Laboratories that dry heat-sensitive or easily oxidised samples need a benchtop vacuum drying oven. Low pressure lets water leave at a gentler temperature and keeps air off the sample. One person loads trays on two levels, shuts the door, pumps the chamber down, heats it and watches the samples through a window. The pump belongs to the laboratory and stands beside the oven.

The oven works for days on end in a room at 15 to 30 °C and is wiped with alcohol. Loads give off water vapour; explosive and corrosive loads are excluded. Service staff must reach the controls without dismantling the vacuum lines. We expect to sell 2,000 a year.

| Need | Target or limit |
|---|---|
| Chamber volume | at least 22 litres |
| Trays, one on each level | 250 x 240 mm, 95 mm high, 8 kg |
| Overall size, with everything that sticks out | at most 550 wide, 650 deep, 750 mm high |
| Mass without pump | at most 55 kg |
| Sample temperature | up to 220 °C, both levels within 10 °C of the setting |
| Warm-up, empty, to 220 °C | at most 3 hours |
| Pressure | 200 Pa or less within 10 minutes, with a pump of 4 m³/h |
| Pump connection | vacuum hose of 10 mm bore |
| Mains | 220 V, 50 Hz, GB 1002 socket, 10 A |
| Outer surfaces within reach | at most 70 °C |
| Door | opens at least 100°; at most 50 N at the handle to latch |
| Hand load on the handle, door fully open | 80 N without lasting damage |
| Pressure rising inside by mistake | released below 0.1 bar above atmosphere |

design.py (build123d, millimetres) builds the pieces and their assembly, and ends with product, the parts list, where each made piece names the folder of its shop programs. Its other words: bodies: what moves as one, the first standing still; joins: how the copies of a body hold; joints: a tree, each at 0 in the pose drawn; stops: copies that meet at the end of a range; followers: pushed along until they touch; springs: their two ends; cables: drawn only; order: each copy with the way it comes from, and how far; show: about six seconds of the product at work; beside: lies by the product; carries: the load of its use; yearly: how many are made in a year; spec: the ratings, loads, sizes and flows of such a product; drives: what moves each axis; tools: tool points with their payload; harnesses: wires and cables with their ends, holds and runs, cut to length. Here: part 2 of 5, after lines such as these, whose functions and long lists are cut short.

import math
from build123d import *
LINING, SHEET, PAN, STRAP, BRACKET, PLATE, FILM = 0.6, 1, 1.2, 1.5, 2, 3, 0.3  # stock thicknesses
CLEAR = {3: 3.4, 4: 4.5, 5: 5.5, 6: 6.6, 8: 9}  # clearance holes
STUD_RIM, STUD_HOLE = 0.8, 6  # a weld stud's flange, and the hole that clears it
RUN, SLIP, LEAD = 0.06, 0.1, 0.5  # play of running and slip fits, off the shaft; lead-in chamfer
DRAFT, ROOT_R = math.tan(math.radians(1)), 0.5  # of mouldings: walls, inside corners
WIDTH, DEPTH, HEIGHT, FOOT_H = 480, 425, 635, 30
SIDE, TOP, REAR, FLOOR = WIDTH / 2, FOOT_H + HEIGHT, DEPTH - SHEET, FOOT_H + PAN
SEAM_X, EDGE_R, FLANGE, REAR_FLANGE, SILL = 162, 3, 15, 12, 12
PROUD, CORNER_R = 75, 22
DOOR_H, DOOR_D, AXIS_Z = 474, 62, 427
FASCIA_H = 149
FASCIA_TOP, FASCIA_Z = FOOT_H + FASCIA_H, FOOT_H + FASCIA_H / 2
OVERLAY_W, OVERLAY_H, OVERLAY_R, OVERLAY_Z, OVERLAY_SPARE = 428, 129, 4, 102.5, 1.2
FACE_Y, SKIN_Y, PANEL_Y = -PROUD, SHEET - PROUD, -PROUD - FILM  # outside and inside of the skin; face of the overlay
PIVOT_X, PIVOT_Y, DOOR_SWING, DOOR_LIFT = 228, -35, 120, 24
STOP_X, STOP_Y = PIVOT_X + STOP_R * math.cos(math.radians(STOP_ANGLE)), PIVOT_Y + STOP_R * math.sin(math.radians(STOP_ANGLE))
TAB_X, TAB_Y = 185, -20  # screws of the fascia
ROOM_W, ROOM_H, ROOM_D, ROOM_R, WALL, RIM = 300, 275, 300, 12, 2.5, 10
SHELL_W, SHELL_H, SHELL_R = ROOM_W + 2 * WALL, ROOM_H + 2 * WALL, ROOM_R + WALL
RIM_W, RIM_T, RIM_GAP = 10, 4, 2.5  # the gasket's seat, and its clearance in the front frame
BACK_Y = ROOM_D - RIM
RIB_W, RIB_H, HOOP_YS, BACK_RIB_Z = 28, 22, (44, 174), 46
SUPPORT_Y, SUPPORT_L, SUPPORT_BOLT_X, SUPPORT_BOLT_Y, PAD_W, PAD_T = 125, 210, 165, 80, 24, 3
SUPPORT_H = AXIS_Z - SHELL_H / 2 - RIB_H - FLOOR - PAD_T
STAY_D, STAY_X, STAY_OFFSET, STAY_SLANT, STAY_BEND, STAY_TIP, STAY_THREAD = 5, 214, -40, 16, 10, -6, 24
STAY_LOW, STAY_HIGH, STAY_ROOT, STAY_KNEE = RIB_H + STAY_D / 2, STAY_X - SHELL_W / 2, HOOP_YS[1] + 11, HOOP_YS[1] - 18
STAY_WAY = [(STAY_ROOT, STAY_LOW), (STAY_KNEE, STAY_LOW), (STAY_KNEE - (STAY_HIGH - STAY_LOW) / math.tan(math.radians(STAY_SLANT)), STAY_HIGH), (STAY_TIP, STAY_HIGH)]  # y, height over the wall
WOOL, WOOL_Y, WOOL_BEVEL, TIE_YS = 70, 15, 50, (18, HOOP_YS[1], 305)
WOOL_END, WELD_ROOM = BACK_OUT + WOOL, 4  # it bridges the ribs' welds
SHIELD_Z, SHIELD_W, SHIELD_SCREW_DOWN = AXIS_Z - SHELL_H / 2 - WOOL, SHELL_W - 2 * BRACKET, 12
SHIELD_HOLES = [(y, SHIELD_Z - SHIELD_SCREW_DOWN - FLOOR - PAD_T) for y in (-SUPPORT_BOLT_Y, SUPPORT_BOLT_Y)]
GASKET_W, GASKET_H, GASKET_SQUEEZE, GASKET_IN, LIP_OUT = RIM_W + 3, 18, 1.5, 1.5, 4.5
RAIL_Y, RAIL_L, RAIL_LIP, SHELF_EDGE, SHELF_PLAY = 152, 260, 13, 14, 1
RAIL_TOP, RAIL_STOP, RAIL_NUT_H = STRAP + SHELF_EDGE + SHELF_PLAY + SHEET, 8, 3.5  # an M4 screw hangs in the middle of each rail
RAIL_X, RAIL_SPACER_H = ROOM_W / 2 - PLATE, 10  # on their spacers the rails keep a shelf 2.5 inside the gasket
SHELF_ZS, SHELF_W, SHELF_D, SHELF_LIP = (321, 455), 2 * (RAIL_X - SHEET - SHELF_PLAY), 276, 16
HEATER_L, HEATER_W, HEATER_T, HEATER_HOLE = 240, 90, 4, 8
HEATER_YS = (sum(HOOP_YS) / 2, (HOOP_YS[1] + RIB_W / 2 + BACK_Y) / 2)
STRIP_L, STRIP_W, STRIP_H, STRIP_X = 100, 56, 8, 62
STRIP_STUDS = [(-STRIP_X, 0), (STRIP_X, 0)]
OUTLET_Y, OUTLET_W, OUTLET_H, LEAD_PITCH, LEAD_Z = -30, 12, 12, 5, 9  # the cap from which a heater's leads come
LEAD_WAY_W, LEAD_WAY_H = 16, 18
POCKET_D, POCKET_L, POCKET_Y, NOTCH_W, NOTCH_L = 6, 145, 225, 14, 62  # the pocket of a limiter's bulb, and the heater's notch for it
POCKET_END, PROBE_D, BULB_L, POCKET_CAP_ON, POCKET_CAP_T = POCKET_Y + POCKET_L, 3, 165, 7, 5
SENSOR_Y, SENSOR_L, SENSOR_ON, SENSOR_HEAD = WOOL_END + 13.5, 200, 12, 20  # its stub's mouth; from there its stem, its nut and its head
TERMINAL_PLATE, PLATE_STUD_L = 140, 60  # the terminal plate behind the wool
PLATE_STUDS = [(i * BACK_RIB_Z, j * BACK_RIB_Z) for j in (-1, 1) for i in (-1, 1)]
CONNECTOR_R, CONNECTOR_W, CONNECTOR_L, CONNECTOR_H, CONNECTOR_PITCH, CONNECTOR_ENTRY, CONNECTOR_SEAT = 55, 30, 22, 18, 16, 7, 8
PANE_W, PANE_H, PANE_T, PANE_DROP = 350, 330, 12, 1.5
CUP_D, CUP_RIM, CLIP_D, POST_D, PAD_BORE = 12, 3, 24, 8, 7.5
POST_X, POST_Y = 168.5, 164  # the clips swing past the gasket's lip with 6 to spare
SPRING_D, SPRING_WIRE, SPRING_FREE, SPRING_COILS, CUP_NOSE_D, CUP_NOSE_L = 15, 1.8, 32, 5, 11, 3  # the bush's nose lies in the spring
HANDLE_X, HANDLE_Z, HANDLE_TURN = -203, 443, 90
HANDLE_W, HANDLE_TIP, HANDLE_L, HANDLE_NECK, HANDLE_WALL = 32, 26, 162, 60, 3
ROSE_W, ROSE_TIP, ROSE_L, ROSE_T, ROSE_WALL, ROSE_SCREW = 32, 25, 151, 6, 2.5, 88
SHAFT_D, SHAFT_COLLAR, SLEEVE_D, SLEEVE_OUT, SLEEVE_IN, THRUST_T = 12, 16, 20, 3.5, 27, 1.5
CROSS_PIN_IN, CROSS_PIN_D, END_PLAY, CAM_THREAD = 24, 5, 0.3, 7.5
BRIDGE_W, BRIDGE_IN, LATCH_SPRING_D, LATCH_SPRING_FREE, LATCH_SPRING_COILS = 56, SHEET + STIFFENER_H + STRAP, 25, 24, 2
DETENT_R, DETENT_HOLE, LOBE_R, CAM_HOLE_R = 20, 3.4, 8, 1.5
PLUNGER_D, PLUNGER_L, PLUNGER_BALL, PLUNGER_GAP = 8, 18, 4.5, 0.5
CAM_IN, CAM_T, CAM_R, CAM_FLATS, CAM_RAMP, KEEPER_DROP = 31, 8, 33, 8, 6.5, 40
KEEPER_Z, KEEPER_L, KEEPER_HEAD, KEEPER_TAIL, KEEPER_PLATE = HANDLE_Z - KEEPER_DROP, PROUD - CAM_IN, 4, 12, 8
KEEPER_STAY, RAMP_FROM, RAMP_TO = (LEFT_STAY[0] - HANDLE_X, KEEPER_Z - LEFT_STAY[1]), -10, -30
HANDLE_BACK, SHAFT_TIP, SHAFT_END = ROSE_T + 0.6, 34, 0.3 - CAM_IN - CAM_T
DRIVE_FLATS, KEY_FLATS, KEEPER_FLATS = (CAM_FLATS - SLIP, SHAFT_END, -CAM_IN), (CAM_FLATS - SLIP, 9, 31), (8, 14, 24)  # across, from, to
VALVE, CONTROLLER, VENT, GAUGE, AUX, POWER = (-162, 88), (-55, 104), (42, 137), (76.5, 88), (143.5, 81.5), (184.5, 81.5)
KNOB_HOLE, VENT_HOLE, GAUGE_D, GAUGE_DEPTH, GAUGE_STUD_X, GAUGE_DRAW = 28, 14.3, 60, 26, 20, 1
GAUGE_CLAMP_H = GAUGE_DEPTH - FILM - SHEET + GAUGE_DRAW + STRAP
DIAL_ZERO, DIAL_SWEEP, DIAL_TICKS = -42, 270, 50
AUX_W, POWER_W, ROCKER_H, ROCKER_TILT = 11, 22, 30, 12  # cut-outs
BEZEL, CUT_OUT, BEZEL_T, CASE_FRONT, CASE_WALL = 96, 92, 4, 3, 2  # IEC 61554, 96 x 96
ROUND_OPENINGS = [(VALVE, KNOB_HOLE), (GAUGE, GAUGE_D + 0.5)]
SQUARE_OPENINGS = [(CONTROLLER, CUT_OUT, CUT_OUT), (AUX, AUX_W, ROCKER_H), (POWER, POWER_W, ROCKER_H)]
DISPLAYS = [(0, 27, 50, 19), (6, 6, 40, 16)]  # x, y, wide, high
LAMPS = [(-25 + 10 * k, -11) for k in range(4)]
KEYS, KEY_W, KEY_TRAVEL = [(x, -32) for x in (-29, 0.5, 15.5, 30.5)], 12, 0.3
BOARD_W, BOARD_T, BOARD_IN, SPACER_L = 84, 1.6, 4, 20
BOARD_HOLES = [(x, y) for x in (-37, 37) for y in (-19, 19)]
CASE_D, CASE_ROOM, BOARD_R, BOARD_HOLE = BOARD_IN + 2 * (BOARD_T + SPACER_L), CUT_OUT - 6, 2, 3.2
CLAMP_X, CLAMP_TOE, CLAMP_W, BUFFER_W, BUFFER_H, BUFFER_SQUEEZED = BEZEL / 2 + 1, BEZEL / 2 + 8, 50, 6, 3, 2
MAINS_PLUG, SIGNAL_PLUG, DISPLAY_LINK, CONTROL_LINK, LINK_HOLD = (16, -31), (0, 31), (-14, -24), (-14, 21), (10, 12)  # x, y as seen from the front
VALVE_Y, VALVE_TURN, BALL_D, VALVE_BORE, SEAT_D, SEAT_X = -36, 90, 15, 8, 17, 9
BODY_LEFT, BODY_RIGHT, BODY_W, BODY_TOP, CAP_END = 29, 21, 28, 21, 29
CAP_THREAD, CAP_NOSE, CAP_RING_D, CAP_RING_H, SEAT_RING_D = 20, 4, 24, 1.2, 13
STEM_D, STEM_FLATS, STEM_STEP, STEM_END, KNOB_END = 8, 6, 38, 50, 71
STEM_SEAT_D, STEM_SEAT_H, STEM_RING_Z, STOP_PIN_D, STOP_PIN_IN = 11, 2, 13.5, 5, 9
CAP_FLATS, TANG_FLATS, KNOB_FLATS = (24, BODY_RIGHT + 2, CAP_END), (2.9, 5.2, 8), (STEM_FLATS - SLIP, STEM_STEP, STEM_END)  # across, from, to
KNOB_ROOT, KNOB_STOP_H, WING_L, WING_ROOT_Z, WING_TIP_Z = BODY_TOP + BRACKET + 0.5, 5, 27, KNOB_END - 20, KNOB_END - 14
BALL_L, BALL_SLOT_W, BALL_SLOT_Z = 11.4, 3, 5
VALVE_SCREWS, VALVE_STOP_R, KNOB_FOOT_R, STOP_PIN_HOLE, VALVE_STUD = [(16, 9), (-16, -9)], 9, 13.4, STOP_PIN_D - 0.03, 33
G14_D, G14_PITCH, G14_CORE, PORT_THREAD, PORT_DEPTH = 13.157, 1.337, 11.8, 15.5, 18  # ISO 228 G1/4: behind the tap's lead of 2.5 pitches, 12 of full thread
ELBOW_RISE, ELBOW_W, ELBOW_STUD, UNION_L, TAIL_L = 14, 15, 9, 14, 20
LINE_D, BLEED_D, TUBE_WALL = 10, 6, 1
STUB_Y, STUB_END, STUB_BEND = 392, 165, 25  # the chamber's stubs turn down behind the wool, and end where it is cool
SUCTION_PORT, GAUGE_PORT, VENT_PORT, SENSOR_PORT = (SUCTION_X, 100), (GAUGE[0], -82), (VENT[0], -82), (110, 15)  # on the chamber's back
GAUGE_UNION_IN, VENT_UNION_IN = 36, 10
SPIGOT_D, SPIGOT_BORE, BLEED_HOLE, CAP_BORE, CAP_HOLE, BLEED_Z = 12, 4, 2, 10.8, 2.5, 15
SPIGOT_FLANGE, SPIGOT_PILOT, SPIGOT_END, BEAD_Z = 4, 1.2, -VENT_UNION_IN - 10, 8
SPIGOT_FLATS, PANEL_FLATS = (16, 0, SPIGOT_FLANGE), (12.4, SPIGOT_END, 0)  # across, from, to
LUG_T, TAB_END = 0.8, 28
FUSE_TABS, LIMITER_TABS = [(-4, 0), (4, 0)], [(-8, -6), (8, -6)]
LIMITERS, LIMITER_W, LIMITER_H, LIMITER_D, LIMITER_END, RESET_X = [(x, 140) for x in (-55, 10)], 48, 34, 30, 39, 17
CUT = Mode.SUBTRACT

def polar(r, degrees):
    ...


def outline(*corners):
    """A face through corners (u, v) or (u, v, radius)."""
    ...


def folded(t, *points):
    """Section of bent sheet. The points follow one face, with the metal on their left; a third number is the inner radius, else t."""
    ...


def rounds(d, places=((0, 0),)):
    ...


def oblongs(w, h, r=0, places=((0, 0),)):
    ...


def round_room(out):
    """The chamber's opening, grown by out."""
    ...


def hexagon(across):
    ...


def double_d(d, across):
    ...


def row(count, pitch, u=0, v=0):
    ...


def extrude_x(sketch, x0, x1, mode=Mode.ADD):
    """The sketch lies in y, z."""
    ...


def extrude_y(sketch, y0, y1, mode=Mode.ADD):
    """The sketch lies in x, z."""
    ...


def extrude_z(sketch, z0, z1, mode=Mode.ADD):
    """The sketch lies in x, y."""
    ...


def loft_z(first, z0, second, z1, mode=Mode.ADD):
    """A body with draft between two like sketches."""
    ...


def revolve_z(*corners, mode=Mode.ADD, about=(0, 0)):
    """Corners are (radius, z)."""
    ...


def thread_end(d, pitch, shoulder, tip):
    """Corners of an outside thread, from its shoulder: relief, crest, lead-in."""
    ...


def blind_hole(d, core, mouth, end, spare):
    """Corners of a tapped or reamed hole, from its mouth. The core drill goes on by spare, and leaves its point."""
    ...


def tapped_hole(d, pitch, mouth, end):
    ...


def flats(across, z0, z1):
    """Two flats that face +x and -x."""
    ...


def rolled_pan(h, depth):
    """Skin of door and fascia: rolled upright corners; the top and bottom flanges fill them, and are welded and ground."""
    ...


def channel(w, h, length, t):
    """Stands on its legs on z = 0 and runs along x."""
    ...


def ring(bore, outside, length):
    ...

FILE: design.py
def make_pane_bush():
    """The spring bears on its flange, and is centred by its nose."""
    bore, end, taper, nose = POST_D / 2, CUP_RIM + PANE_T - 0.5, 0.15, CUP_NOSE_D / 2
    with BuildPart() as part:
        revolve_z((bore + taper, -CUP_NOSE_L), (nose - taper, -CUP_NOSE_L), (nose, 0), (CLIP_D / 2, 0), (CLIP_D / 2 - CUP_RIM * DRAFT, CUP_RIM), (CUP_D / 2, CUP_RIM, ROOT_R),
                  (CUP_D / 2 - taper, end, LEAD), (bore, end))
    return part.part


def make_pane_clip():
    return ring(5.3, CLIP_D, BRACKET)


def make_clip_pad():
    return ring(PAD_BORE, CLIP_D, SHEET)  # tight on its post


# ---------------------------------------------------------------- latch
def tongue(w, length, tip_w, inset=0):
    """Outline of handle and base: round about the shaft, narrowing toward the lower end."""
    a, b = w / 2 - inset, tip_w / 2 - inset
    return outline((a, a, a - 0.5), (-a, a, a - 0.5), (-b, inset - length, b - 3), (b, inset - length, b - 3))


def bow(inset):
    """Side view of all that lies under the handle's bowed face."""
    with BuildSketch() as sketch:
        with BuildLine():
            arc = ThreePointArc((22, 29 - inset), (-88, 51 - inset), (-170, 41 - inset))
            Polyline(arc @ 1, (-170, 0), (22, 0), arc @ 0)
        make_face()
    return sketch.sketch


def handle_body(inset):
    with BuildPart() as part:
        loft_z(tongue(HANDLE_W, HANDLE_L, HANDLE_TIP, inset), HANDLE_BACK, tongue(HANDLE_W, HANDLE_L, HANDLE_TIP, inset + 1), 55)
        extrude_x(bow(inset), -HANDLE_W, HANDLE_W, Mode.INTERSECT)
        fillet(part.faces().sort_by(Axis.Z)[-1].edges(), 5 - inset)
    return part.part


def finger_room():
    """Side view of all that lies behind the handle."""
    neck = -HANDLE_NECK
    with BuildSketch() as sketch:
        add(bow(10))
        Polygon((neck, 0), (40, 0), (40, 60), (neck - 9, 60), align=None, mode=CUT)
        fillet(sketch.vertices().sort_by_distance((neck, 40, 0))[0], 14)
    return sketch.sketch


def make_handle():
    back, neck = HANDLE_BACK, -HANDLE_NECK
    with BuildPart() as hollow:  # cored from behind, round a boss for the shaft; ribs lead its torque into the walls
        add(handle_body(HANDLE_WALL))
        extrude_x(outline((neck - 0.6, 0), (neck + 0.6, 0), (neck + 1.1, 55), (neck - 1.1, 55)), -HANDLE_W, HANDLE_W, CUT)
        revolve_z((0, back), (SHAFT_COLLAR / 2 + 0.1, back), (SHAFT_COLLAR / 2 + 0.5, 45), (0, 45), mode=CUT)
        rib = outline((-0.6, back + 6), (0.6, back + 6), (1, 55), (-1, 55))
        extrude_x(rib, -HANDLE_W, HANDLE_W, CUT)
        extrude_y(rib, -HANDLE_L, 0, CUT)
        fillet(hollow.edges().filter_by_position(Axis.Z, back + 7, 55), HANDLE_WALL / 4)
    with BuildPart() as thumb_notch:
        loft_z(oblongs(19, 4.5, 1.5, [(0, -15)]), 39.8, oblongs(20, 5.5, 2, [(0, -15)]), 45)
        fillet(thumb_notch.edges().group_by(Axis.Z)[0], ROOT_R)
    with BuildPart() as part:
        add(handle_body(0))
        add(hollow.part, mode=CUT)
        extrude_x(finger_room(), -HANDLE_W, HANDLE_W, CUT)
        extrude_x(outline((-1.5, 36.6, 0.4), (-1.3, 45), (-2.7, 45), (-2.5, 36.8, 0.4)), -HANDLE_W, HANDLE_W, CUT)  # crease under the head
        add(thumb_notch.part, mode=CUT)
        add(make_latch_shaft(), mode=CUT)
    return part.part


def make_handle_base():
    holes = ((SLEEVE_D / 2 + 0.1, ROSE_W / 2 - 3.5, 0), (CLEAR[4] / 2, 4.6, -ROSE_SCREW))  # radius, that of the counterbore, y
    with BuildPart() as hollow:  # cored from behind
        loft_z(tongue(ROSE_W, ROSE_L, ROSE_TIP, ROSE_WALL), 0, tongue(ROSE_W, ROSE_L, ROSE_TIP, ROSE_WALL + 0.2), ROSE_T - ROSE_WALL)
        for r, seat, y in holes:
            revolve_z((0, 0), (seat + 1.6, 0), (seat + 1.9, ROSE_T), (0, ROSE_T), mode=CUT, about=(0, y))
        fillet(hollow.edges().group_by(Axis.Z)[-1], ROOT_R)
    with BuildPart() as part:
        loft_z(tongue(ROSE_W, ROSE_L, ROSE_TIP), 0, tongue(ROSE_W, ROSE_L, ROSE_TIP, 0.3), ROSE_T)
        fillet(part.edges().group_by(Axis.Z)[-1], 2)
        add(hollow.part, mode=CUT)
        for r, seat, y in holes:
            revolve_z((0, 0), (r, 0), (r + 0.1, ROSE_T / 2), (seat, ROSE_T / 2, ROOT_R), (seat + 0.1, ROSE_T), (0, ROSE_T), mode=CUT, about=(0, y))
    return part.part


def make_latch_sleeve():
    """Welded into the skin. The cross pin runs between the two lugs at its inner end."""
    r, half = SLEEVE_D / 2, CROSS_PIN_D / 2
    floor = half + END_PLAY - CROSS_PIN_IN
    with BuildPart() as part:
        revolve_z((SHAFT_D / 2, SLEEVE_OUT - 0.3), (SHAFT_D / 2 + 0.3, SLEEVE_OUT), (r - 0.3, SLEEVE_OUT), (r, SLEEVE_OUT - 0.3),
                  (r, -SHEET), (14, -SHEET), (14, -SHEET - PLATE), (r, -SHEET - PLATE), (r, -SLEEVE_IN), (SHAFT_D / 2, -SLEEVE_IN))
        with BuildSketch(Plane.XY.offset(floor)):
            Circle(SLEEVE_D)
            with PolarLocations(0, 2, start_angle=HANDLE_TURN), Locations((half, half)):
                Rectangle(r, r, align=Align.MIN, mode=CUT)
        extrude(amount=-SLEEVE_IN - floor, mode=CUT)
    return part.part


def make_latch_shaft():
    """Its collar shuts the handle's mould and takes the latch's pull to the thrust washer."""
    r, rim, collar, end = (SHAFT_D - SLIP) / 2, SHAFT_COLLAR / 2, SLEEVE_OUT + THRUST_T, SHAFT_END
    with BuildPart() as part:
        revolve_z((0, SHAFT_TIP), (r - LEAD, SHAFT_TIP), (r, SHAFT_TIP - LEAD), (r, HANDLE_BACK), (rim, HANDLE_BACK), (rim, collar), (r, collar), (r, end + LEAD), (r - LEAD, end), *tapped_hole(5, 0.8, end, end + CAM_THREAD))
        flats(*DRIVE_FLATS)  # drive the cam
        flats(*KEY_FLATS)  # key it into the handle
        extrude_x(rounds(CROSS_PIN_D, [(0, -CROSS_PIN_IN)]), -SHAFT_D, SHAFT_D, CUT)
    return part.part


def make_latch_bridge():
    """Spans from the door's edge to its stiffener, and holds the sleeve's inner end against a pull on the handle. The detent's ball drops into its two holes."""
    edge, end = SHEET - SIDE - HANDLE_X, -POST_X - HANDLE_X
    with BuildPart() as part:
        extrude_y(folded(STRAP, (end, STRAP - BRIDGE_IN), (edge, STRAP - BRIDGE_IN), (edge, -BRIDGE_IN - FLANGE)), -BRIDGE_W / 2, BRIDGE_W / 2)
        extrude_z(rounds(SLEEVE_D + 0.2), -BRIDGE_IN, 0, CUT)
        extrude_z(rounds(DETENT_HOLE, [polar(DETENT_R, 90 + turn) for turn in (0, HANDLE_TURN)]), -BRIDGE_IN, 0, CUT)
    return part.part


def make_latch_spring():
    """Draws the shaft's collar on its washer, so that the handle has no end play; it also shuts the cross pin in."""
    return ring(LATCH_SPRING_D - 2 * SPRING_WIRE, LATCH_SPRING_D, CAM_IN - BRIDGE_IN)


def cam_outline():
    with BuildSketch() as plan:
        with BuildLine():
            rim = CenterArc((0, 0), CAM_R, 210, 80)
            lobe = CenterArc((0, DETENT_R), LOBE_R, 15, 140)
            Polyline(rim @ 1, (13, 0), lobe @ 0)
            Line(lobe @ 1, rim @ 0)
        make_face()
        fillet(plan.vertices().sort_by(Axis.Y)[:3], 3)
    return plan.sketch


def make_latch_cam():
    """Its face on z = 0 bears behind the keeper's head; the ramp leads. The hole's round corners lie beyond the shaft's flats."""
    with BuildPart() as part:
        extrude_z(cam_outline(), -CAM_T, 0)
        extrude_z(oblongs(CAM_FLATS, SHAFT_D, CAM_HOLE_R), -CAM_T, 0, CUT)
        extrude_z(rounds(PLUNGER_D, [(0, DETENT_R)]), -CAM_T, 0, CUT)
        extrude_y(outline((RAMP_FROM, 0), (RAMP_TO, 0), (RAMP_TO, -CAM_RAMP)), -CAM_R, CAM_R, CUT)
    return part.part


def make_detent_plunger():
    """Origin: on its nose."""
    with BuildPart() as part:
        revolve_z((0, -PLUNGER_L), (PLUNGER_D / 2, -PLUNGER_L), (PLUNGER_D / 2, -1), (PLUNGER_D / 2 - 1, 0), (0, 0))
        extrude_z(rounds(PLUNGER_BALL + SLIP), -6, 0, CUT)
        extrude_z(hexagon(4), -PLUNGER_L, 3 - PLUNGER_L, CUT)
    return part.part


def make_detent_ball():
    with BuildPart() as part:
        Sphere(PLUNGER_BALL / 2)
    return part.part


def make_keeper():
    """Screws into the front frame, M8, and is set there by a jam nut."""
    under, top = KEEPER_L, KEEPER_L + KEEPER_HEAD
    with BuildPart() as part:
        revolve_z((0, -KEEPER_TAIL), (3.1, -KEEPER_TAIL), (4, 0.9 - KEEPER_TAIL), (4, 11), (5, 12), (5, under, 0.6), (11.5, under), (12, under + 0.5), (12, top - 1.5), (10.5, top), (0, top))
        flats(*KEEPER_FLATS)
    return part.part


# ---------------------------------------------------------------- chamber
def make_chamber_half():
    x, z = SHELL_W / 2, -SHELL_H / 2
    with BuildPart() as part:
        extrude_y(folded(WALL, (-x, 0), (-x, z, ROOM_R), (x, z, ROOM_R), (x, 0)), 0, ROOM_D - RIM_T)
    return part.part


def make_chamber_rim():
    """The gasket's seat: it spreads the 10 kN of air on the pane to 0.9 MPa."""
    with BuildPart() as part:
        extrude_z(round_room(RIM_W), 0, RIM_T)
        extrude_z(round_room(0), 0, RIM_T, CUT)
    return part.part


def make_chamber_back():
    with BuildPart() as part:
        with BuildSketch():
            RectangleRounded(SHELL_W, SHELL_H, SHELL_R)
            with Locations(SUCTION_PORT):
                Circle(LINE_D / 2 + 0.05, mode=CUT)
            with Locations(GAUGE_PORT, VENT_PORT, SENSOR_PORT):
                Circle(BLEED_D / 2 + 0.05, mode=CUT)
        extrude(amount=WALL)
    return part.part


def hoop_rib(wall, lap):
    """For a wall of that width. The legs follow the chamber's corners and are mitred; the web runs on to meet the next rib's, and laps it by lap."""
    half = wall / 2
    with BuildPart() as part:
        with Locations((0, 0, -SHELL_R)):
            add(channel(RIB_W, RIB_H + SHELL_R, wall + 2 * (RIB_H - 2 * STRAP), STRAP))
        extrude_y(outline((half - SHELL_R, -SHELL_R), (half + RIB_H, RIB_H), (-half - RIB_H, RIB_H), (SHELL_R - half, -SHELL_R)), -RIB_W, RIB_W, Mode.INTERSECT)
        extrude_y(oblongs(wall, wall, SHELL_R, [(0, -half)]), -RIB_W, RIB_W, CUT)
        extrude_z(oblongs(wall + 2 * (RIB_H - STRAP + lap), RIB_W - 4 * STRAP), RIB_H - STRAP, RIB_H)
    return part.part


def make_long_rib():
    return hoop_rib(SHELL_W, STRAP)


def make_side_rib():
    return hoop_rib(SHELL_H, 0)


def make_back_rib():
    return channel(RIB_W, RIB_H, SHELL_W, STRAP)


def bent_tube(bore, d, bend, corners):
    with BuildPart() as part:
        with BuildLine() as way:
            FilletPolyline(*corners, radius=bend)
        with BuildSketch(Plane(corners[0], z_dir=Vector(corners[1]) - corners[0])):
            Circle(d / 2)
            Circle(bore / 2, mode=CUT)
        sweep(path=way.line)
    return part.part


def stub_way(port):
    """From the inside of the chamber's back."""
    return [(0, 0, 0), (0, STUB_Y - BACK_Y, 0), (0, STUB_Y - BACK_Y, STUB_END - AXIS_Z - port[1])]


def make_suction_stub():
    return bent_tube(LINE_D - 2 * TUBE_WALL, LINE_D, STUB_BEND, stub_way(SUCTION_PORT))


def make_bleed_stub():
    return bent_tube(BLEED_D - 2 * TUBE_WALL, BLEED_D, STUB_BEND, stub_way(VENT_PORT))  # for gauge and vent


def make_sensor_stub():
    return ring(BLEED_D - 2 * TUBE_WALL, BLEED_D, SENSOR_Y - BACK_Y)


def make_probe_pocket():
    """Welded along a heated wall; it leads a limiter's bulb in from behind the wool."""
    return ring(POCKET_D - 2 * TUBE_WALL, POCKET_D, POCKET_L)


def make_shelf_rail():
    """Its upper flange holds a drawn-out shelf level. Origin: on its spacer, level with the shelf's underside."""
    with BuildPart() as part:
        extrude_y(folded(SHEET, (RAIL_LIP, RAIL_TOP), (0, RAIL_TOP), (0, -SHEET), (FLANGE, -SHEET)), -RAIL_L / 2, RAIL_L / 2)
        extrude_z(rounds(CLEAR[4], [(RAIL_STOP, 0)]), RAIL_TOP - SHEET, RAIL_TOP, CUT)  # the stop screw passes
    return part.part


def make_rail_spacer():
    """Origin: the middle of the face that carries the rail."""
    with BuildPart() as part:
        extrude_x(oblongs(RAIL_L, RAIL_SPACER_H), -PLATE, 0)
    return part.part


def make_shelf():
    """Origin: the top face at the chamber's back. The front lip hangs; the rear and side edges stand, and run in the rails. Clear-anodised, it takes up the walls' radiant heat."""
    half, relief = SHELF_W / 2, 2 * STRAP + 0.5
    with BuildPart() as part:
        extrude_x(folded(STRAP, (-STRAP, SHELF_EDGE), (-STRAP, 0), (-SHELF_D, 0), (-SHELF_D, -SHELF_LIP)), relief - half, half - relief)
        fillet(part.edges().filter_by(Axis.Y).group_by(Axis.Z)[0], 4)
        extrude_y(folded(STRAP, (-half, SHELF_EDGE), (-half, -STRAP), (half, -STRAP), (half, SHELF_EDGE)), relief - SHELF_D, -relief)
        fillet(part.edges().group_by(Axis.Z)[-1].group_by(SortBy.LENGTH)[0], 4)
    return part.part


def make_chamber_support():
    """Origin: under the web's outer face, which lines up with the chamber's wall."""
    with BuildPart() as part:
        extrude_y(folded(BRACKET, (RIB_H, SUPPORT_H), (-BRACKET, SUPPORT_H), (-BRACKET, 0), (RIB_H, 0)), -SUPPORT_L / 2, SUPPORT_L / 2)
        extrude_x(oblongs(148, 200, 15, [(0, SUPPORT_H / 2)]), -BRACKET, 0, CUT)  # lets air through and holds heat back
        extrude_x(rounds(CLEAR[4], SHIELD_HOLES), -BRACKET, 0, CUT)
        extrude_z(rounds(CLEAR[6], [(SUPPORT_BOLT_X - SHELL_W / 2, j * SUPPORT_BOLT_Y) for j in (-1, 1)]), 0, BRACKET, CUT)
    return part.part


def make_chamber_stay():
    """Ties the rear hoop to the front frame against the door's springs; long and thin, it loses little heat. Origin: on the wall, at the frame."""
    with BuildPart() as part:  # M5 end
        with BuildLine(Plane.YZ) as way:
            FilletPolyline(*STAY_WAY, radius=STAY_BEND)
        with BuildSketch(Plane.XZ.offset(-STAY_ROOT)), Locations((0, STAY_LOW)):
            Circle(STAY_D / 2)
        sweep(path=way.line)
    return part.part


def make_support_pad():
    with BuildPart() as part:
        with BuildSketch():
            RectangleRounded(PAD_W, SUPPORT_L, 3)
            with GridLocations(0, 2 * SUPPORT_BOLT_Y, 1, 2):
                Circle(CLEAR[6] / 2, mode=CUT)
        extrude(amount=PAD_T)
    return part.part


def make_heat_shield():
    """Braces the supports and carries the floor's wool."""
    half = SHIELD_W / 2
    with BuildPart() as part:
        extrude_y(folded(LINING, (half, -20), (half, 0), (-half, 0), (-half, -20)), -SUPPORT_L / 2, SUPPORT_L / 2)
        extrude_x(rounds(CLEAR[4], row(2, 2 * SUPPORT_BOLT_Y, 0, -SHIELD_SCREW_DOWN)), -half, half, CUT)
    return part.part


def make_door_gasket():
    """60 Shore A, drawn free. The groove grips the rim, and lugs hook behind it; the latch bends the lip, which seals until the air presses the pane on the bead."""
    x, crest, grip, under, hem = ROOM_W / 2, GASKET_H + GASKET_SQUEEZE, 0.2, RIM - RIM_T, 1
    edge, root = x + RIM_W - grip, x + GASKET_W
    section = outline((x - GASKET_IN, RIM - 3, 3), (x - 0.5, 2), (x + grip, 2), (x + grip, RIM, ROOT_R), (edge, RIM, ROOT_R), (edge, hem), (root, hem), (root, GASKET_H - 8, 3),
                      (root + LIP_OUT, GASKET_H - 1), (root + LIP_OUT, crest, 0.8), (root + LIP_OUT - 2, crest, 0.8), (root - 1.5, GASKET_H - 4, 0.8), (root - 3.5, GASKET_H, 2),
                      (x - GASKET_IN, GASKET_H, 2.5))
    with BuildPart() as lug:
        extrude_y(outline((0, hem), (1, hem), (1, under), (-2, under), (-2, under - 2)), -12, 12)
    with BuildPart() as part:
        sweep(Plane.XZ * section, round_room(0).wire())
        with Locations(*[Rot(0, 0, 90 * k) * Pos((ROOM_H if k % 2 else ROOM_W) / 2 + RIM_W, y) for k in range(4) for y, _ in row(3, 100)]):
            add(lug.part)
    return part.part


def blanket(width):
    """A plain rectangle of blanket as it lies laced on a wall, on z = 0, with y as in the product. Hoops, heaters and leads dent it."""
    extrude_x(outline((WOOL_Y, 0), (WOOL_END, 0), (WOOL_END, WOOL - WOOL_BEVEL), (WOOL_END - WOOL_BEVEL, WOOL), (WOOL_Y, WOOL)), -width / 2, width / 2)
    extrude_z(oblongs(SHELL_H + 2 * (RIB_H + WELD_ROOM), RIB_W + 2 * WELD_ROOM, places=[(0, y) for y in HOOP_YS]), 0, RIB_H, CUT)  # the dents have square edges
    extrude_z(oblongs(HEATER_L, HEATER_W, places=[(0, y) for y in HEATER_YS]), 0, HEATER_T + STRIP_H, CUT)
    extrude_y(oblongs(LEAD_WAY_W, 2 * LEAD_WAY_H), HEATER_YS[0] + OUTLET_Y, WOOL_END, CUT)
    extrude_z(oblongs(LEAD_WAY_W, 4 * RIB_W, places=[(0, HOOP_YS[1])]), 0, RIB_H + 8, CUT)


def make_roof_wool():
    with BuildPart() as part:
        blanket(SHELL_W)
    return part.part


def make_floor_wool():
    with BuildPart() as part:
        blanket(SHIELD_W)
    return part.part


def make_side_wool():
    stay = [(y, high + STAY_D) for y, high in STAY_WAY]
    with BuildPart() as part:
        blanket(SHELL_H + 2 * WOOL)
        for x in (-SHELL_H / 2 - WOOL, SHELL_H / 2 + WOOL):  # the lacing draws the corners in
            extrude_y(outline((x - WOOL_BEVEL, WOOL), (x, WOOL - WOOL_BEVEL), (x + WOOL_BEVEL, WOOL)), 0, DEPTH, CUT)
        extrude_x(outline((STAY_ROOT, 0), *stay, (STAY_TIP, 0)), STAY_OFFSET - STAY_D / 2, STAY_OFFSET + STAY_D / 2, CUT)  # slit for the stay
        extrude_z(oblongs(2 * BRACKET, SUPPORT_L, places=row(2, SHELL_H + 2 * (RIB_H + BRACKET), 0, SUPPORT_Y)), 0, RIB_H, CUT)  # slits for a support's flange
    return part.part


def make_back_wool():
    with BuildPart() as part:
        extrude_z(oblongs(SHELL_W, SHELL_H), -WOOL, 0)
        extrude_z(oblongs(SHELL_W, RIB_W + 2 * WELD_ROOM, places=[(0, -BACK_RIB_Z), (0, BACK_RIB_Z)]), -RIB_H, 0, CUT)  # dented by the ribs
        extrude_z(rounds(LINE_D, [SUCTION_PORT, GAUGE_PORT, VENT_PORT, SENSOR_PORT, *PLATE_STUDS]), -WOOL, 0, CUT)  # pierced by stubs and studs; the knife slits that let the bent ones in close again
    return part.part


def make_lacing_wire():
    w, h = SHELL_W + 2 * WOOL + 1, SHELL_H + 2 * WOOL + 1
    with BuildSketch() as way:
        Rectangle(w, h)
        chamfer(way.vertices(), WOOL_BEVEL + 0.3)
        fillet(way.vertices(), 0.6)
    with BuildPart() as part:
        sweep(Plane.XZ * rounds(1, [(w / 2, 0)]), way.wire())
    return part.part


def make_sensor():
    """Its tip stands in the work space, guarded by the upper shelf. Origin: on the mouth of its stub, which its nut and ferrule seal."""
    with BuildPart() as part:
        extrude_z(hexagon(14), -SENSOR_ON, 0)
        extrude_z(rounds(BLEED_D), -SENSOR_ON, 0, CUT)
        revolve_z((0, -SENSOR_L), (PROBE_D / 2, -SENSOR_L, 1), (PROBE_D / 2, 0), (5.5, 0), (5.5, 3), (3, 3), (3, SENSOR_HEAD), (0, SENSOR_HEAD))
        extrude_z(hexagon(12), 3, 8)
    return part.part


def make_limiter_bulb():
    return rod(PROBE_D, BULB_L)  # with the sleeved capillary as far as it runs straight


def make_pocket_cap():
    """Drawn free; it grips pocket and bulb. Origin: on the pocket's mouth."""
    with BuildPart() as part:
        extrude_z(rounds(POCKET_D + 4), -POCKET_CAP_ON, POCKET_CAP_T)
        extrude_z(rounds(POCKET_D - 0.5), -POCKET_CAP_ON, 0, CUT)
        extrude_z(rounds(PROBE_D - 0.5), 0, POCKET_CAP_T, CUT)
    return part.part


def make_limiter():
    """Origin: on the apron's inner face; z points out of the cabinet, and y up. Its setting spindle and reset button stand outside."""
    with BuildPart() as part:
        extrude_z(oblongs(LIMITER_W, LIMITER_H, 2), -LIMITER_D, 0)
        revolve_z((0, 0), (5, 0), (5, 8), (3, 8), (3, 11), (0, 11))
        extrude_z(oblongs(6, 1), 9, 11, CUT)
        extrude_z(rounds(6, [(-RESET_X, 0)]), 0, 6)
        extrude_z(oblongs(0.8, 6.3, places=LIMITER_TABS), -LIMITER_END, -LIMITER_D)
    return part.part


# ---------------------------------------------------------------- heaters
def make_heater():
    """Lies on z = 0, with its notch to the rear."""
    with BuildPart() as part:
        with BuildSketch():
            RectangleRounded(HEATER_L, HEATER_W, 2)
            with Locations((0, HEATER_W / 2)):
                RectangleRounded(NOTCH_W, 2 * NOTCH_L, 2, mode=CUT)
            with Locations(*STRIP_STUDS):
                Circle(HEATER_HOLE / 2, mode=CUT)
        extrude(amount=HEATER_T)
        extrude_z(oblongs(OUTLET_W, OUTLET_W, 1, [(0, OUTLET_Y)]), HEATER_T, OUTLET_H)
    return part.part


def make_heater_strip():
    """Presses one half of a heater on the wall."""
    half = STRIP_W / 2
    with BuildPart() as part:
        extrude_x(folded(SHEET, (-half, STRIP_H), (-half, 0), (half, 0), (half, STRIP_H)), -STRIP_L / 2, STRIP_L / 2)
        Hole(CLEAR[4] / 2)
    return part.part


def make_terminal_plate():
    """Stands between nuts on four studs. It carries the heaters' connectors, and holds the back wool."""
    with BuildPart() as part:
        with BuildSketch():
            RectangleRounded(TERMINAL_PLATE, TERMINAL_PLATE, 20)
            with Locations(*PLATE_STUDS):
                Circle(CLEAR[5] / 2, mode=CUT)
            with PolarLocations(CONNECTOR_R, 4):
                Circle(2.2 / 2, mode=CUT)
        extrude(amount=SHEET)
    return part.part


def make_porcelain_connector():
    """Its two ways run along y. Each has a screw at both ends, sunk in a well; the fixing screw lies between the ways."""
    with BuildPart() as part:
        extrude_z(oblongs(CONNECTOR_W, CONNECTOR_L, 2), 0, CONNECTOR_H)
        for side in (-1, 1):
            extrude_z(rounds(5.5, row(2, CONNECTOR_PITCH, 0, side * CONNECTOR_L / 4)), CONNECTOR_H - 4, CONNECTOR_H, CUT)
            extrude_y(rounds(5, row(2, CONNECTOR_PITCH, 0, CONNECTOR_ENTRY)), side * (CONNECTOR_L / 2 - 2), side * CONNECTOR_L / 2, CUT)
        extrude_z(rounds(CLEAR[3]), 0, CONNECTOR_SEAT, CUT)
        extrude_z(rounds(6.5), CONNECTOR_SEAT, CONNECTOR_H, CUT)
    return part.part


# ---------------------------------------------------------------- fascia
def control_openings(z, spare=0):
    """About the height z; spare widens the square ones."""
    with BuildSketch() as sketch:
        with Locations((0, -z)):
            for place, d in ROUND_OPENINGS:
                with Locations(place):
                    Circle(d / 2)
            for place, w, h in SQUARE_OPENINGS:
                with Locations(place):
                    Rectangle(w + spare, h + spare)
    return sketch.sketch


def hinge_notch():
    """In the fascia's top flange, round pin and stop screw, and open to the rear."""
    left, skin, front = STOP_X - 10, SIDE - SHEET, FACE_Y - STOP_Y + 9
    return outline((left, -PROUD), (skin, -PROUD), (skin, FACE_Y - PIVOT_Y + 7), (STOP_X + 5, front, 8), (left, front, 8))


def make_fascia():
    """It draws off forward past the hinge pin, with the door hung."""
    half = FASCIA_H / 2
    with BuildPart() as part:
        rolled_pan(FASCIA_H, PROUD)
        extrude_z(control_openings(FASCIA_Z), -SHEET, 0, CUT)
        extrude_z(Pos(VENT[0], VENT[1] - FASCIA_Z) * double_d(VENT_HOLE, PANEL_FLATS[0] + 0.3), -SHEET, 0, CUT)  # keys the vent's spigot
        extrude_y(hinge_notch(), half - SHEET, half, CUT)
        extrude_y(rounds(CLEAR[4], row(2, 2 * TAB_X, 0, FACE_Y - TAB_Y)), -half, half, CUT)
    return part.part


def make_overlay():
    with BuildPart() as part:
        with BuildSketch():
            RectangleRounded(OVERLAY_W, OVERLAY_H, OVERLAY_R)
            add(control_openings(OVERLAY_Z, OVERLAY_SPARE), mode=CUT)
            with Locations((VENT[0], VENT[1] - OVERLAY_Z)):
                Circle(VENT_HOLE / 2, mode=CUT)
        extrude(amount=FILM)
    return part.part


def switch_tabs(poles):
    """The lower row takes the supply, the upper the load."""
    return [place for y in (-6, 6) for place in row(poles, 11, 0, y)]

def switch_frame(w, poles):
    """Snap-in rocker switch for a cut-out of w x 30."""
    grip, half = -FILM - SHEET, ROCKER_H / 2
    with BuildPart() as part:
        extrude_z(oblongs(w + 3.5, ROCKER_H + 2, 1), 0, 2)
        chamfer(part.edges().group_by(Axis.Z)[-1], 0.6)
        extrude_z(oblongs(w - 0.2, ROCKER_H - 0.2), -19, 0)
        for side in (-1, 1):  # sprung barbs
            extrude_x(outline((side * (half - 1), grip), (side * (half + 0.5), grip), (side * (half - 0.1), -8), (side * (half - 1), -8)), -3, 3)
        extrude_z(oblongs(w - 2.6, 25.6), -5, 2, CUT)
        extrude_z(oblongs(6.3, 0.8, places=switch_tabs(poles)), -TAB_END, -19)
    return part.part


def switch_rocker(w):
    """Origin: on its pivot."""
    with BuildPart() as part:
        extrude_x(outline((-12, -1.5), (12, -1.5), (11.8, 3), (10.5, 6.5, 0.6), (0, 4.6, 20), (-10.5, 6.5, 0.6), (-11.8, 3)), 1.5 - w / 2, w / 2 - 1.5)
    return part.part


def make_gauge_case():
    r = GAUGE_D / 2
    with BuildPart() as part:
        revolve_z((0, -1), (27, -1), (27, 4.5), (26, 4.5), (26, 5.5), (29.5, 5.5, 1.5), (30, 2.5), (32, 1.8, 1), (32, 0), (r, 0), (r, -GAUGE_DEPTH, 2), (0, -GAUGE_DEPTH))
        extrude_z(oblongs(14, 14), 2 - GAUGE_UNION_IN, -GAUGE_DEPTH)
        extrude_z(rounds(14), -GAUGE_UNION_IN - 10, 2 - GAUGE_UNION_IN)  # M14 x 1.5
        extrude_z(rounds(4), -GAUGE_UNION_IN - 10, -GAUGE_DEPTH, CUT)
        extrude_z(rounds(4, row(2, 2 * GAUGE_STUD_X)), -GAUGE_DEPTH - 9, -GAUGE_DEPTH)
        extrude_z(rounds(1.6), -6, -1, CUT)
    return part.part


def make_gauge_dial():
    with BuildPart() as part:
        add(ring(3, 54, 0.8))
        with BuildSketch(Plane.XY.offset(0.8)):
            for count, length, wide in ((DIAL_TICKS, 2.5, 0.35), (DIAL_TICKS // 5, 4.5, 0.7)):
                with PolarLocations(24.5 - length / 2, count + 1, DIAL_ZERO, DIAL_SWEEP, endpoint=True):
                    Rectangle(length, wide)
        extrude(amount=-0.3, mode=CUT)
    return part.part


def make_gauge_needle():
    with BuildPart() as part:
        extrude_z(outline((23, 0.3), (-4, 1.1), (-10, 2.6), (-10, -2.6), (-4, -1.1), (23, -0.3)), 1.5, 2)
        revolve_z((0, -6), (0.75, -6), (0.75, 1), (2.6, 1), (2.6, 2.6), (0, 2.6))
    return part.part


def make_gauge_glass():
    with BuildPart() as part:
        extrude_z(rounds(54), 0, 2)
    return part.part


def make_gauge_clamp():
    """Its legs bear on the back of the fascia; its web stands off the case, so that the nuts can draw."""
    with BuildPart() as part:
        add(channel(GAUGE_D + 12, GAUGE_CLAMP_H, 28, STRAP), rotation=(0, 0, 90))
        extrude_z(oblongs(15, 15, 0.5), 0, 2 * GAUGE_DEPTH, CUT)
        with GridLocations(2 * GAUGE_STUD_X, 0, 2, 1):
            Hole(CLEAR[4] / 2)
    return part.part


# ---------------------------------------------------------------- controller
def make_controller_housing():
    sleeve, face = CUT_OUT - 0.4, BEZEL_T - CASE_FRONT
    with BuildPart() as room:
        loft_z(oblongs(CASE_ROOM + 1, CASE_ROOM + 1, 1.5), -CASE_D, oblongs(CASE_ROOM, CASE_ROOM, 1), face)
        fillet(room.edges().group_by(Axis.Z)[-1], ROOT_R)
    with BuildPart() as field:  # inside the rim
        extrude_z(oblongs(BEZEL - 6, BEZEL - 6, 1), BEZEL_T - 0.4, BEZEL_T + 1)
        fillet(field.edges().group_by(Axis.Z)[0], ROOT_R)
    with BuildPart() as part:
        loft_z(oblongs(BEZEL, BEZEL, 1.5), 0, oblongs(BEZEL - 0.4, BEZEL - 0.4, 1.3), BEZEL_T)
        fillet(part.edges().group_by(Axis.Z)[-1], 0.8)
        loft_z(oblongs(sleeve - 1, sleeve - 1, 3.5), -CASE_D, oblongs(sleeve, sleeve, 4), 0)
        fillet(part.faces().filter_by(Axis.Z).sort_by(Axis.Z)[1].inner_wires()[0].edges(), ROOT_R)
        add(room.part, mode=CUT)
        add(field.part, mode=CUT)
        for place in BOARD_HOLES:  # bosses for the inserts
            revolve_z((2, -BOARD_IN), (3.9, -BOARD_IN), (4, face, ROOT_R), (5, face), (0, face + 1), (0, face), (1.9, face, ROOT_R), (2, 0), about=place)
        for x, y, w, h in DISPLAYS:
            extrude_z(oblongs(w + 0.4, h + 0.4, places=[(x, y)]), face, BEZEL_T, CUT)
        extrude_z(oblongs(KEY_W, KEY_W, 1.5, KEYS), face, BEZEL_T, CUT)
        extrude_z(rounds(3, LAMPS), face, BEZEL_T, CUT)
    return part.part


def bare_board():
    with BuildPart() as part:
        with BuildSketch():
            RectangleRounded(BOARD_W, BOARD_W, BOARD_R)
            with Locations(*BOARD_HOLES):
                Circle(BOARD_HOLE / 2, mode=CUT)
        extrude(amount=BOARD_T)
    return part.part


def make_display_board():
    return bare_board()  # displays, lamps, keys and their driver


def make_control_board():
    return bare_board()  # supply, microcontroller, Pt100 input and relay output


def make_controller_lid():
    with BuildPart() as part:
        with BuildSketch():
            RectangleRounded(CUT_OUT - 1.4, CUT_OUT - 1.4, 3.5)
            with Locations(MAINS_PLUG, SIGNAL_PLUG):
                RectangleRounded(24, 19, 1.5, mode=CUT)  # the plugs pass
            with GridLocations(7, 0, 7, 1):
                SlotOverall(30, 3, rotation=90, mode=CUT)
            with Locations(*BOARD_HOLES):
                Circle(CLEAR[3] / 2, mode=CUT)
        extrude(amount=CASE_WALL)
    return part.part


def make_controller_clamp():
    """Origin: the middle of the lid's back. The foot presses its buffer on the back of the fascia."""
    leg = CASE_D + CASE_WALL - FILM - SHEET - BUFFER_SQUEEZED - STRAP
    with BuildPart() as part:
        extrude_y(folded(STRAP, (31, -STRAP), (CLAMP_X, -STRAP), (CLAMP_X, leg), (CLAMP_TOE, leg)), -CLAMP_W / 2, CLAMP_W / 2)
        extrude_z(rounds(CLEAR[3], BOARD_HOLES[2:]), -STRAP, 0, CUT)
    return part.part


def make_clamp_buffer():
    """Drawn free. Origin: on the clamp's foot."""
    with BuildPart() as part:
        extrude_z(oblongs(BUFFER_W, CLAMP_W), 0, BUFFER_H)
    return part.part


def display(w, h):
    """Four digits of seven segments; stands on the board."""
    high, a, b = BOARD_IN + BEZEL_T - 0.4, w / 14, h * 0.35
    with BuildPart() as part:
        extrude_z(oblongs(w, h), 0, high)
        with BuildSketch(Plane.XY.offset(high)):
            with GridLocations(w / 4, 0, 4, 1):
                with GridLocations(0, b, 1, 3):
                    Rectangle(2 * a - 1.6, 1.2)
                with GridLocations(2 * a, b, 2, 2):
                    Rectangle(1.2, b - 1)
        extrude(amount=-0.3, mode=CUT)
    return part.part


def make_light_pipe():
    with BuildPart() as part:
        extrude_z(rounds(3.08), -5.5, 0)
    return part.part


def make_key_switch():
    with BuildPart() as part:
        extrude_z(oblongs(KEY_W, KEY_W, 0.5), 0, 3.5)
        extrude_z(oblongs(4.1, 4.1), 1, 3.5, CUT)
    return part.part


def make_key_cap():
    with BuildPart() as part:
        extrude_z(oblongs(KEY_W - 0.5, KEY_W - 0.5, 1.5), 3.8, BOARD_IN + BEZEL_T + 1)
        fillet(part.edges().group_by(Axis.Z)[-1], 0.8)
        extrude_z(oblongs(4, 4), 1.3, 3.8)
    return part.part


def make_board_spacer():
    with BuildPart() as part:  # M3, male and female
        extrude_z(hexagon(5.5), 0, SPACER_L)
        extrude_z(rounds(3), -6, 0)
        extrude_z(rounds(3), SPACER_L - 8, SPACER_L, CUT)
    return part.part


# ---------------------------------------------------------------- valves and lines
def valve_port(mouth, way):
    """Corners of a port ISO 228 G1/4, from its mouth to the bore."""
    end, floor = mouth + way * PORT_THREAD, mouth + way * PORT_DEPTH
    return [(G14_D / 2, mouth), (G14_D / 2, end), (G14_CORE / 2, end), (G14_CORE / 2, floor), (VALVE_BORE / 2, floor)]


def make_valve_body():
    """Origin: the ball's centre; the stem runs along z. The cap's thread is M20 x 1."""
    r, run_out, recess, ledge = CAP_THREAD / 2, SEAT_X + CAP_NOSE - 1.5, BODY_RIGHT - CAP_RING_H, BODY_TOP - STEM_SEAT_H
    passage = [(0, -BODY_LEFT), *valve_port(-BODY_LEFT, 1), (VALVE_BORE / 2, -SEAT_X), (SEAT_D / 2, -SEAT_X), (SEAT_D / 2, SEAT_X), (r - 0.5, SEAT_X), (r - 0.5, run_out),
               (r, run_out), (r, recess), (CAP_RING_D / 2, recess), (CAP_RING_D / 2, BODY_RIGHT), (0, BODY_RIGHT)]
    with BuildPart() as part:
        extrude_x(oblongs(BODY_W, BODY_TOP + BODY_W / 2, places=[(0, (BODY_TOP - BODY_W / 2) / 2)]), -BODY_LEFT, BODY_RIGHT)
        revolve(outline(*[(x, radius) for radius, x in passage]), Axis.X, mode=CUT)
        revolve_z((0, 0), (STEM_D / 2, 0), (STEM_D / 2, ledge - 0.7), (STEM_D / 2 + 0.4, ledge), (STEM_SEAT_D / 2, ledge), (STEM_SEAT_D / 2, BODY_TOP), (0, BODY_TOP), mode=CUT)
        for place in VALVE_SCREWS:
            revolve_z((0, BODY_TOP), *tapped_hole(4, 0.7, BODY_TOP, BODY_TOP - 8), mode=CUT, about=place)
        revolve_z((0, BODY_TOP), *blind_hole(STOP_PIN_HOLE, STOP_PIN_D - 0.2, BODY_TOP, BODY_TOP - STOP_PIN_IN, 1), mode=CUT, about=(0, -VALVE_STOP_R))
    return part.part


def make_valve_cap():
    """z is counted from the ball's centre. The nose squeezes the O-rings behind the seats; a plain land centres its own."""
    nose, land, r = (SEAT_D - SLIP) / 2, BODY_RIGHT - CAP_RING_H, BODY_W / 2 - 0.5
    with BuildPart() as part:
        revolve_z((r - 1, CAP_END), (r, CAP_END - 1), (r, BODY_RIGHT), (CAP_THREAD / 2, BODY_RIGHT), (CAP_THREAD / 2, land + 0.2), *thread_end(CAP_THREAD, 1, land + 0.2, SEAT_X + CAP_NOSE),
                  (nose, SEAT_X + CAP_NOSE), (nose, SEAT_X + 0.3), (nose - 0.3, SEAT_X), (VALVE_BORE / 2, SEAT_X), *reversed(valve_port(CAP_END, -1)))
        flats(*CAP_FLATS)
    return part.part


def make_valve_ball():
    with BuildPart() as part:
        with BuildSketch():
            Circle(BALL_D / 2)
            with Locations((0, VALVE_BORE / 2)):
                Rectangle(BALL_L, BALL_D, align=(Align.CENTER, Align.MIN), mode=Mode.INTERSECT)
        revolve(axis=Axis.X)
        extrude_z(oblongs(BALL_SLOT_W, BALL_D), BALL_SLOT_Z, BALL_D, CUT)
    return part.part


def make_valve_seat():
    """z is counted from the ball's centre. It floats: an O-ring in its rebate seals it, and presses it on the ball."""
    bore, r, rebate, back = VALVE_BORE / 2 + 0.5, (SEAT_D - SLIP) / 2, SEAT_X - CAP_RING_H, SEAT_X - 0.2
    with BuildPart() as part:
        revolve_z((bore, 4.5), (r, 4.5), (r, rebate), (SEAT_RING_D / 2, rebate), (SEAT_RING_D / 2, back), (bore, back))
        Sphere(BALL_D / 2, mode=CUT)
    return part.part


def make_valve_stem():
    r, rim, collar, low, high = (STEM_D - RUN) / 2, STEM_SEAT_D / 2 - 0.2, BODY_TOP - STEM_SEAT_H, STEM_RING_Z - 1, STEM_RING_Z + 1
    tip = TANG_FLATS[1]
    with BuildPart() as part:
        revolve_z((0, tip), (r - LEAD, tip), (r, tip + LEAD), (r, low), (2.8, low), (2.8, high), (r, high), (r, collar), (rim, collar), (rim, BODY_TOP - 0.2), (r, BODY_TOP - 0.2),
                  (r, STEM_END - LEAD), (r - LEAD, STEM_END), *tapped_hole(3, 0.5, STEM_END, STEM_END - 8))
        flats(*TANG_FLATS)
        flats(*KNOB_FLATS)
    return part.part


def make_valve_bracket():
    """Origin: on the valve body's face. It keeps the stem in."""
    high = VALVE_Y - SKIN_Y - BODY_TOP - BRACKET
    with BuildPart() as part:
        extrude_x(folded(BRACKET, (-VALVE_STUD - 8, high), (-21, high), (-21, 0), (21, 0), (21, high), (VALVE_STUD + 8, high)), -21, 21)
        extrude_z(rounds(STEM_D + 0.3), 0, BRACKET, CUT)
        extrude_z(rounds(STOP_PIN_D + 0.3, [(0, -VALVE_STOP_R)]), 0, BRACKET, CUT)
        with Locations(*VALVE_SCREWS):
            Hole(CLEAR[4] / 2)
        with GridLocations(0, 2 * VALVE_STUD, 1, 2):
            Hole(STUD_HOLE / 2)
    return part.part


def knob_wings():
    """Side view: the underside rises toward the tips."""
    top = KNOB_END - 1
    return outline((WING_L, top, 2), (-WING_L, top, 2), (-WING_L - 0.3, WING_TIP_Z, 3), (0, WING_ROOT_Z), (WING_L + 0.3, WING_TIP_Z, 3))


def stop_slot(draft):
    """The stop pin's quarter turn. The round ends cup the pin, which would dent a flat."""
    play = 0.25
    short = math.degrees(play / VALVE_STOP_R)
    with BuildSketch() as sketch:
        with BuildLine(mode=Mode.PRIVATE):
            way = CenterArc((0, 0), VALVE_STOP_R, 270 + short, VALVE_TURN - 2 * short)
        SlotArc(way, STOP_PIN_D + 2 * (play + draft))
    return sketch.sketch


def make_valve_knob():
    """z is counted from the ball's centre. The wings lie along the ball's bore."""
    root, foot, bore = KNOB_ROOT, KNOB_ROOT + KNOB_STOP_H, STEM_D / 2 + 0.1

    def plan(tip, middle):
        return outline((WING_L + 1, -tip), (WING_L + 1, tip), (0, middle), (-WING_L - 1, tip), (-WING_L - 1, -tip), (0, -middle))

    with BuildPart() as part:
        loft_z(plan(2.7, 4.7), WING_ROOT_Z - 1, plan(2.3, 4.3), KNOB_END)
        extrude_y(knob_wings(), -5, 5, Mode.INTERSECT)
        revolve_z((0, root), (KNOB_FOOT_R - 0.1, root), (KNOB_FOOT_R, foot), (KNOB_FOOT_R - 0.1, foot + 2), (10.3, foot + 5, 2), (10, STEM_END - 8), (7.5, KNOB_END, 1), (0, KNOB_END))
        revolve_z((0, STEM_END), (CLEAR[3] / 2, STEM_END), (CLEAR[3] / 2 + 0.1, STEM_END + 6), (4.2, STEM_END + 6), (4.5, KNOB_END), (0, KNOB_END), mode=CUT)
        revolve_z((0, root), (bore + 0.3, root), (bore + 0.1, STEM_STEP + 0.5), (0, STEM_STEP + 0.5), mode=CUT)
        loft_z(double_d(2 * bore + 0.2, STEM_FLATS + 0.22), STEM_STEP + 0.5, double_d(2 * bore - 0.02, STEM_FLATS), STEM_END, CUT)
        loft_z(stop_slot(KNOB_STOP_H * DRAFT), root, stop_slot(0), foot, CUT)
    return part.part


def make_vent_spigot():
    """Origin: on the overlay. M14 x 1.5 behind a plain pilot; flats key it in the fascia with the bleed hole up, and a spanner holds its flange."""
    r, bore = SPIGOT_D / 2, SPIGOT_BORE / 2
    with BuildPart() as part:
        revolve_z((0, 21), (r - 1, 21), (r, 20), (r, BEAD_Z + 1.4), (r + 0.6, BEAD_Z + 0.3), (r + 0.6, BEAD_Z), (r, BEAD_Z), (r, SPIGOT_FLANGE), (9, SPIGOT_FLANGE), (9, 0), (7, 0), (7, -SPIGOT_PILOT),
                  *thread_end(14, 1.5, -SPIGOT_PILOT, SPIGOT_END), (bore, SPIGOT_END), (bore, BLEED_Z + 2), (0, BLEED_Z + 2 + 0.3 * SPIGOT_BORE))
        flats(*SPIGOT_FLATS)
        flats(*PANEL_FLATS)
        extrude_y(rounds(BLEED_HOLE, [(0, BLEED_Z)]), 0, 10, CUT)
    return part.part


def make_vent_cap():
    """Drawn free; it is stretched by a tenth on the greased spigot. Half a turn brings its hole over the bleed hole."""
    r = CAP_BORE / 2
    with BuildPart() as part:
        revolve_z((9.3, 0.3), (12, 0.3), (12, 8), (11.2, 10), (11, 27, 2), (0, 27), (0, 22), (r, 22),
                  (r, BEAD_Z + 1.5), (r + 0.7, BEAD_Z + 0.3), (r + 0.7, BEAD_Z - 0.1), (r, BEAD_Z - 0.1), (r, SPIGOT_FLANGE), (9.3, SPIGOT_FLANGE))
        extrude_y(rounds(CAP_HOLE, [(0, BLEED_Z)]), -15, 0, CUT)
        extrude_z(oblongs(6, 3, 1.2, [(0, 6.5)]), 26.2, 27, CUT)  # the dimple that shows how it stands
    return part.part


def hose_tail(d, root, way):
    """Corners of a tail with one barb, from its root."""
    r, tip = d / 2, root + way * TAIL_L
    return [(0, root), (r, root), (r, tip - way * 5), (r + 0.4, tip - way * 5), (r + 0.4, tip - way * 4), (r - 0.4, tip), (0, tip)]
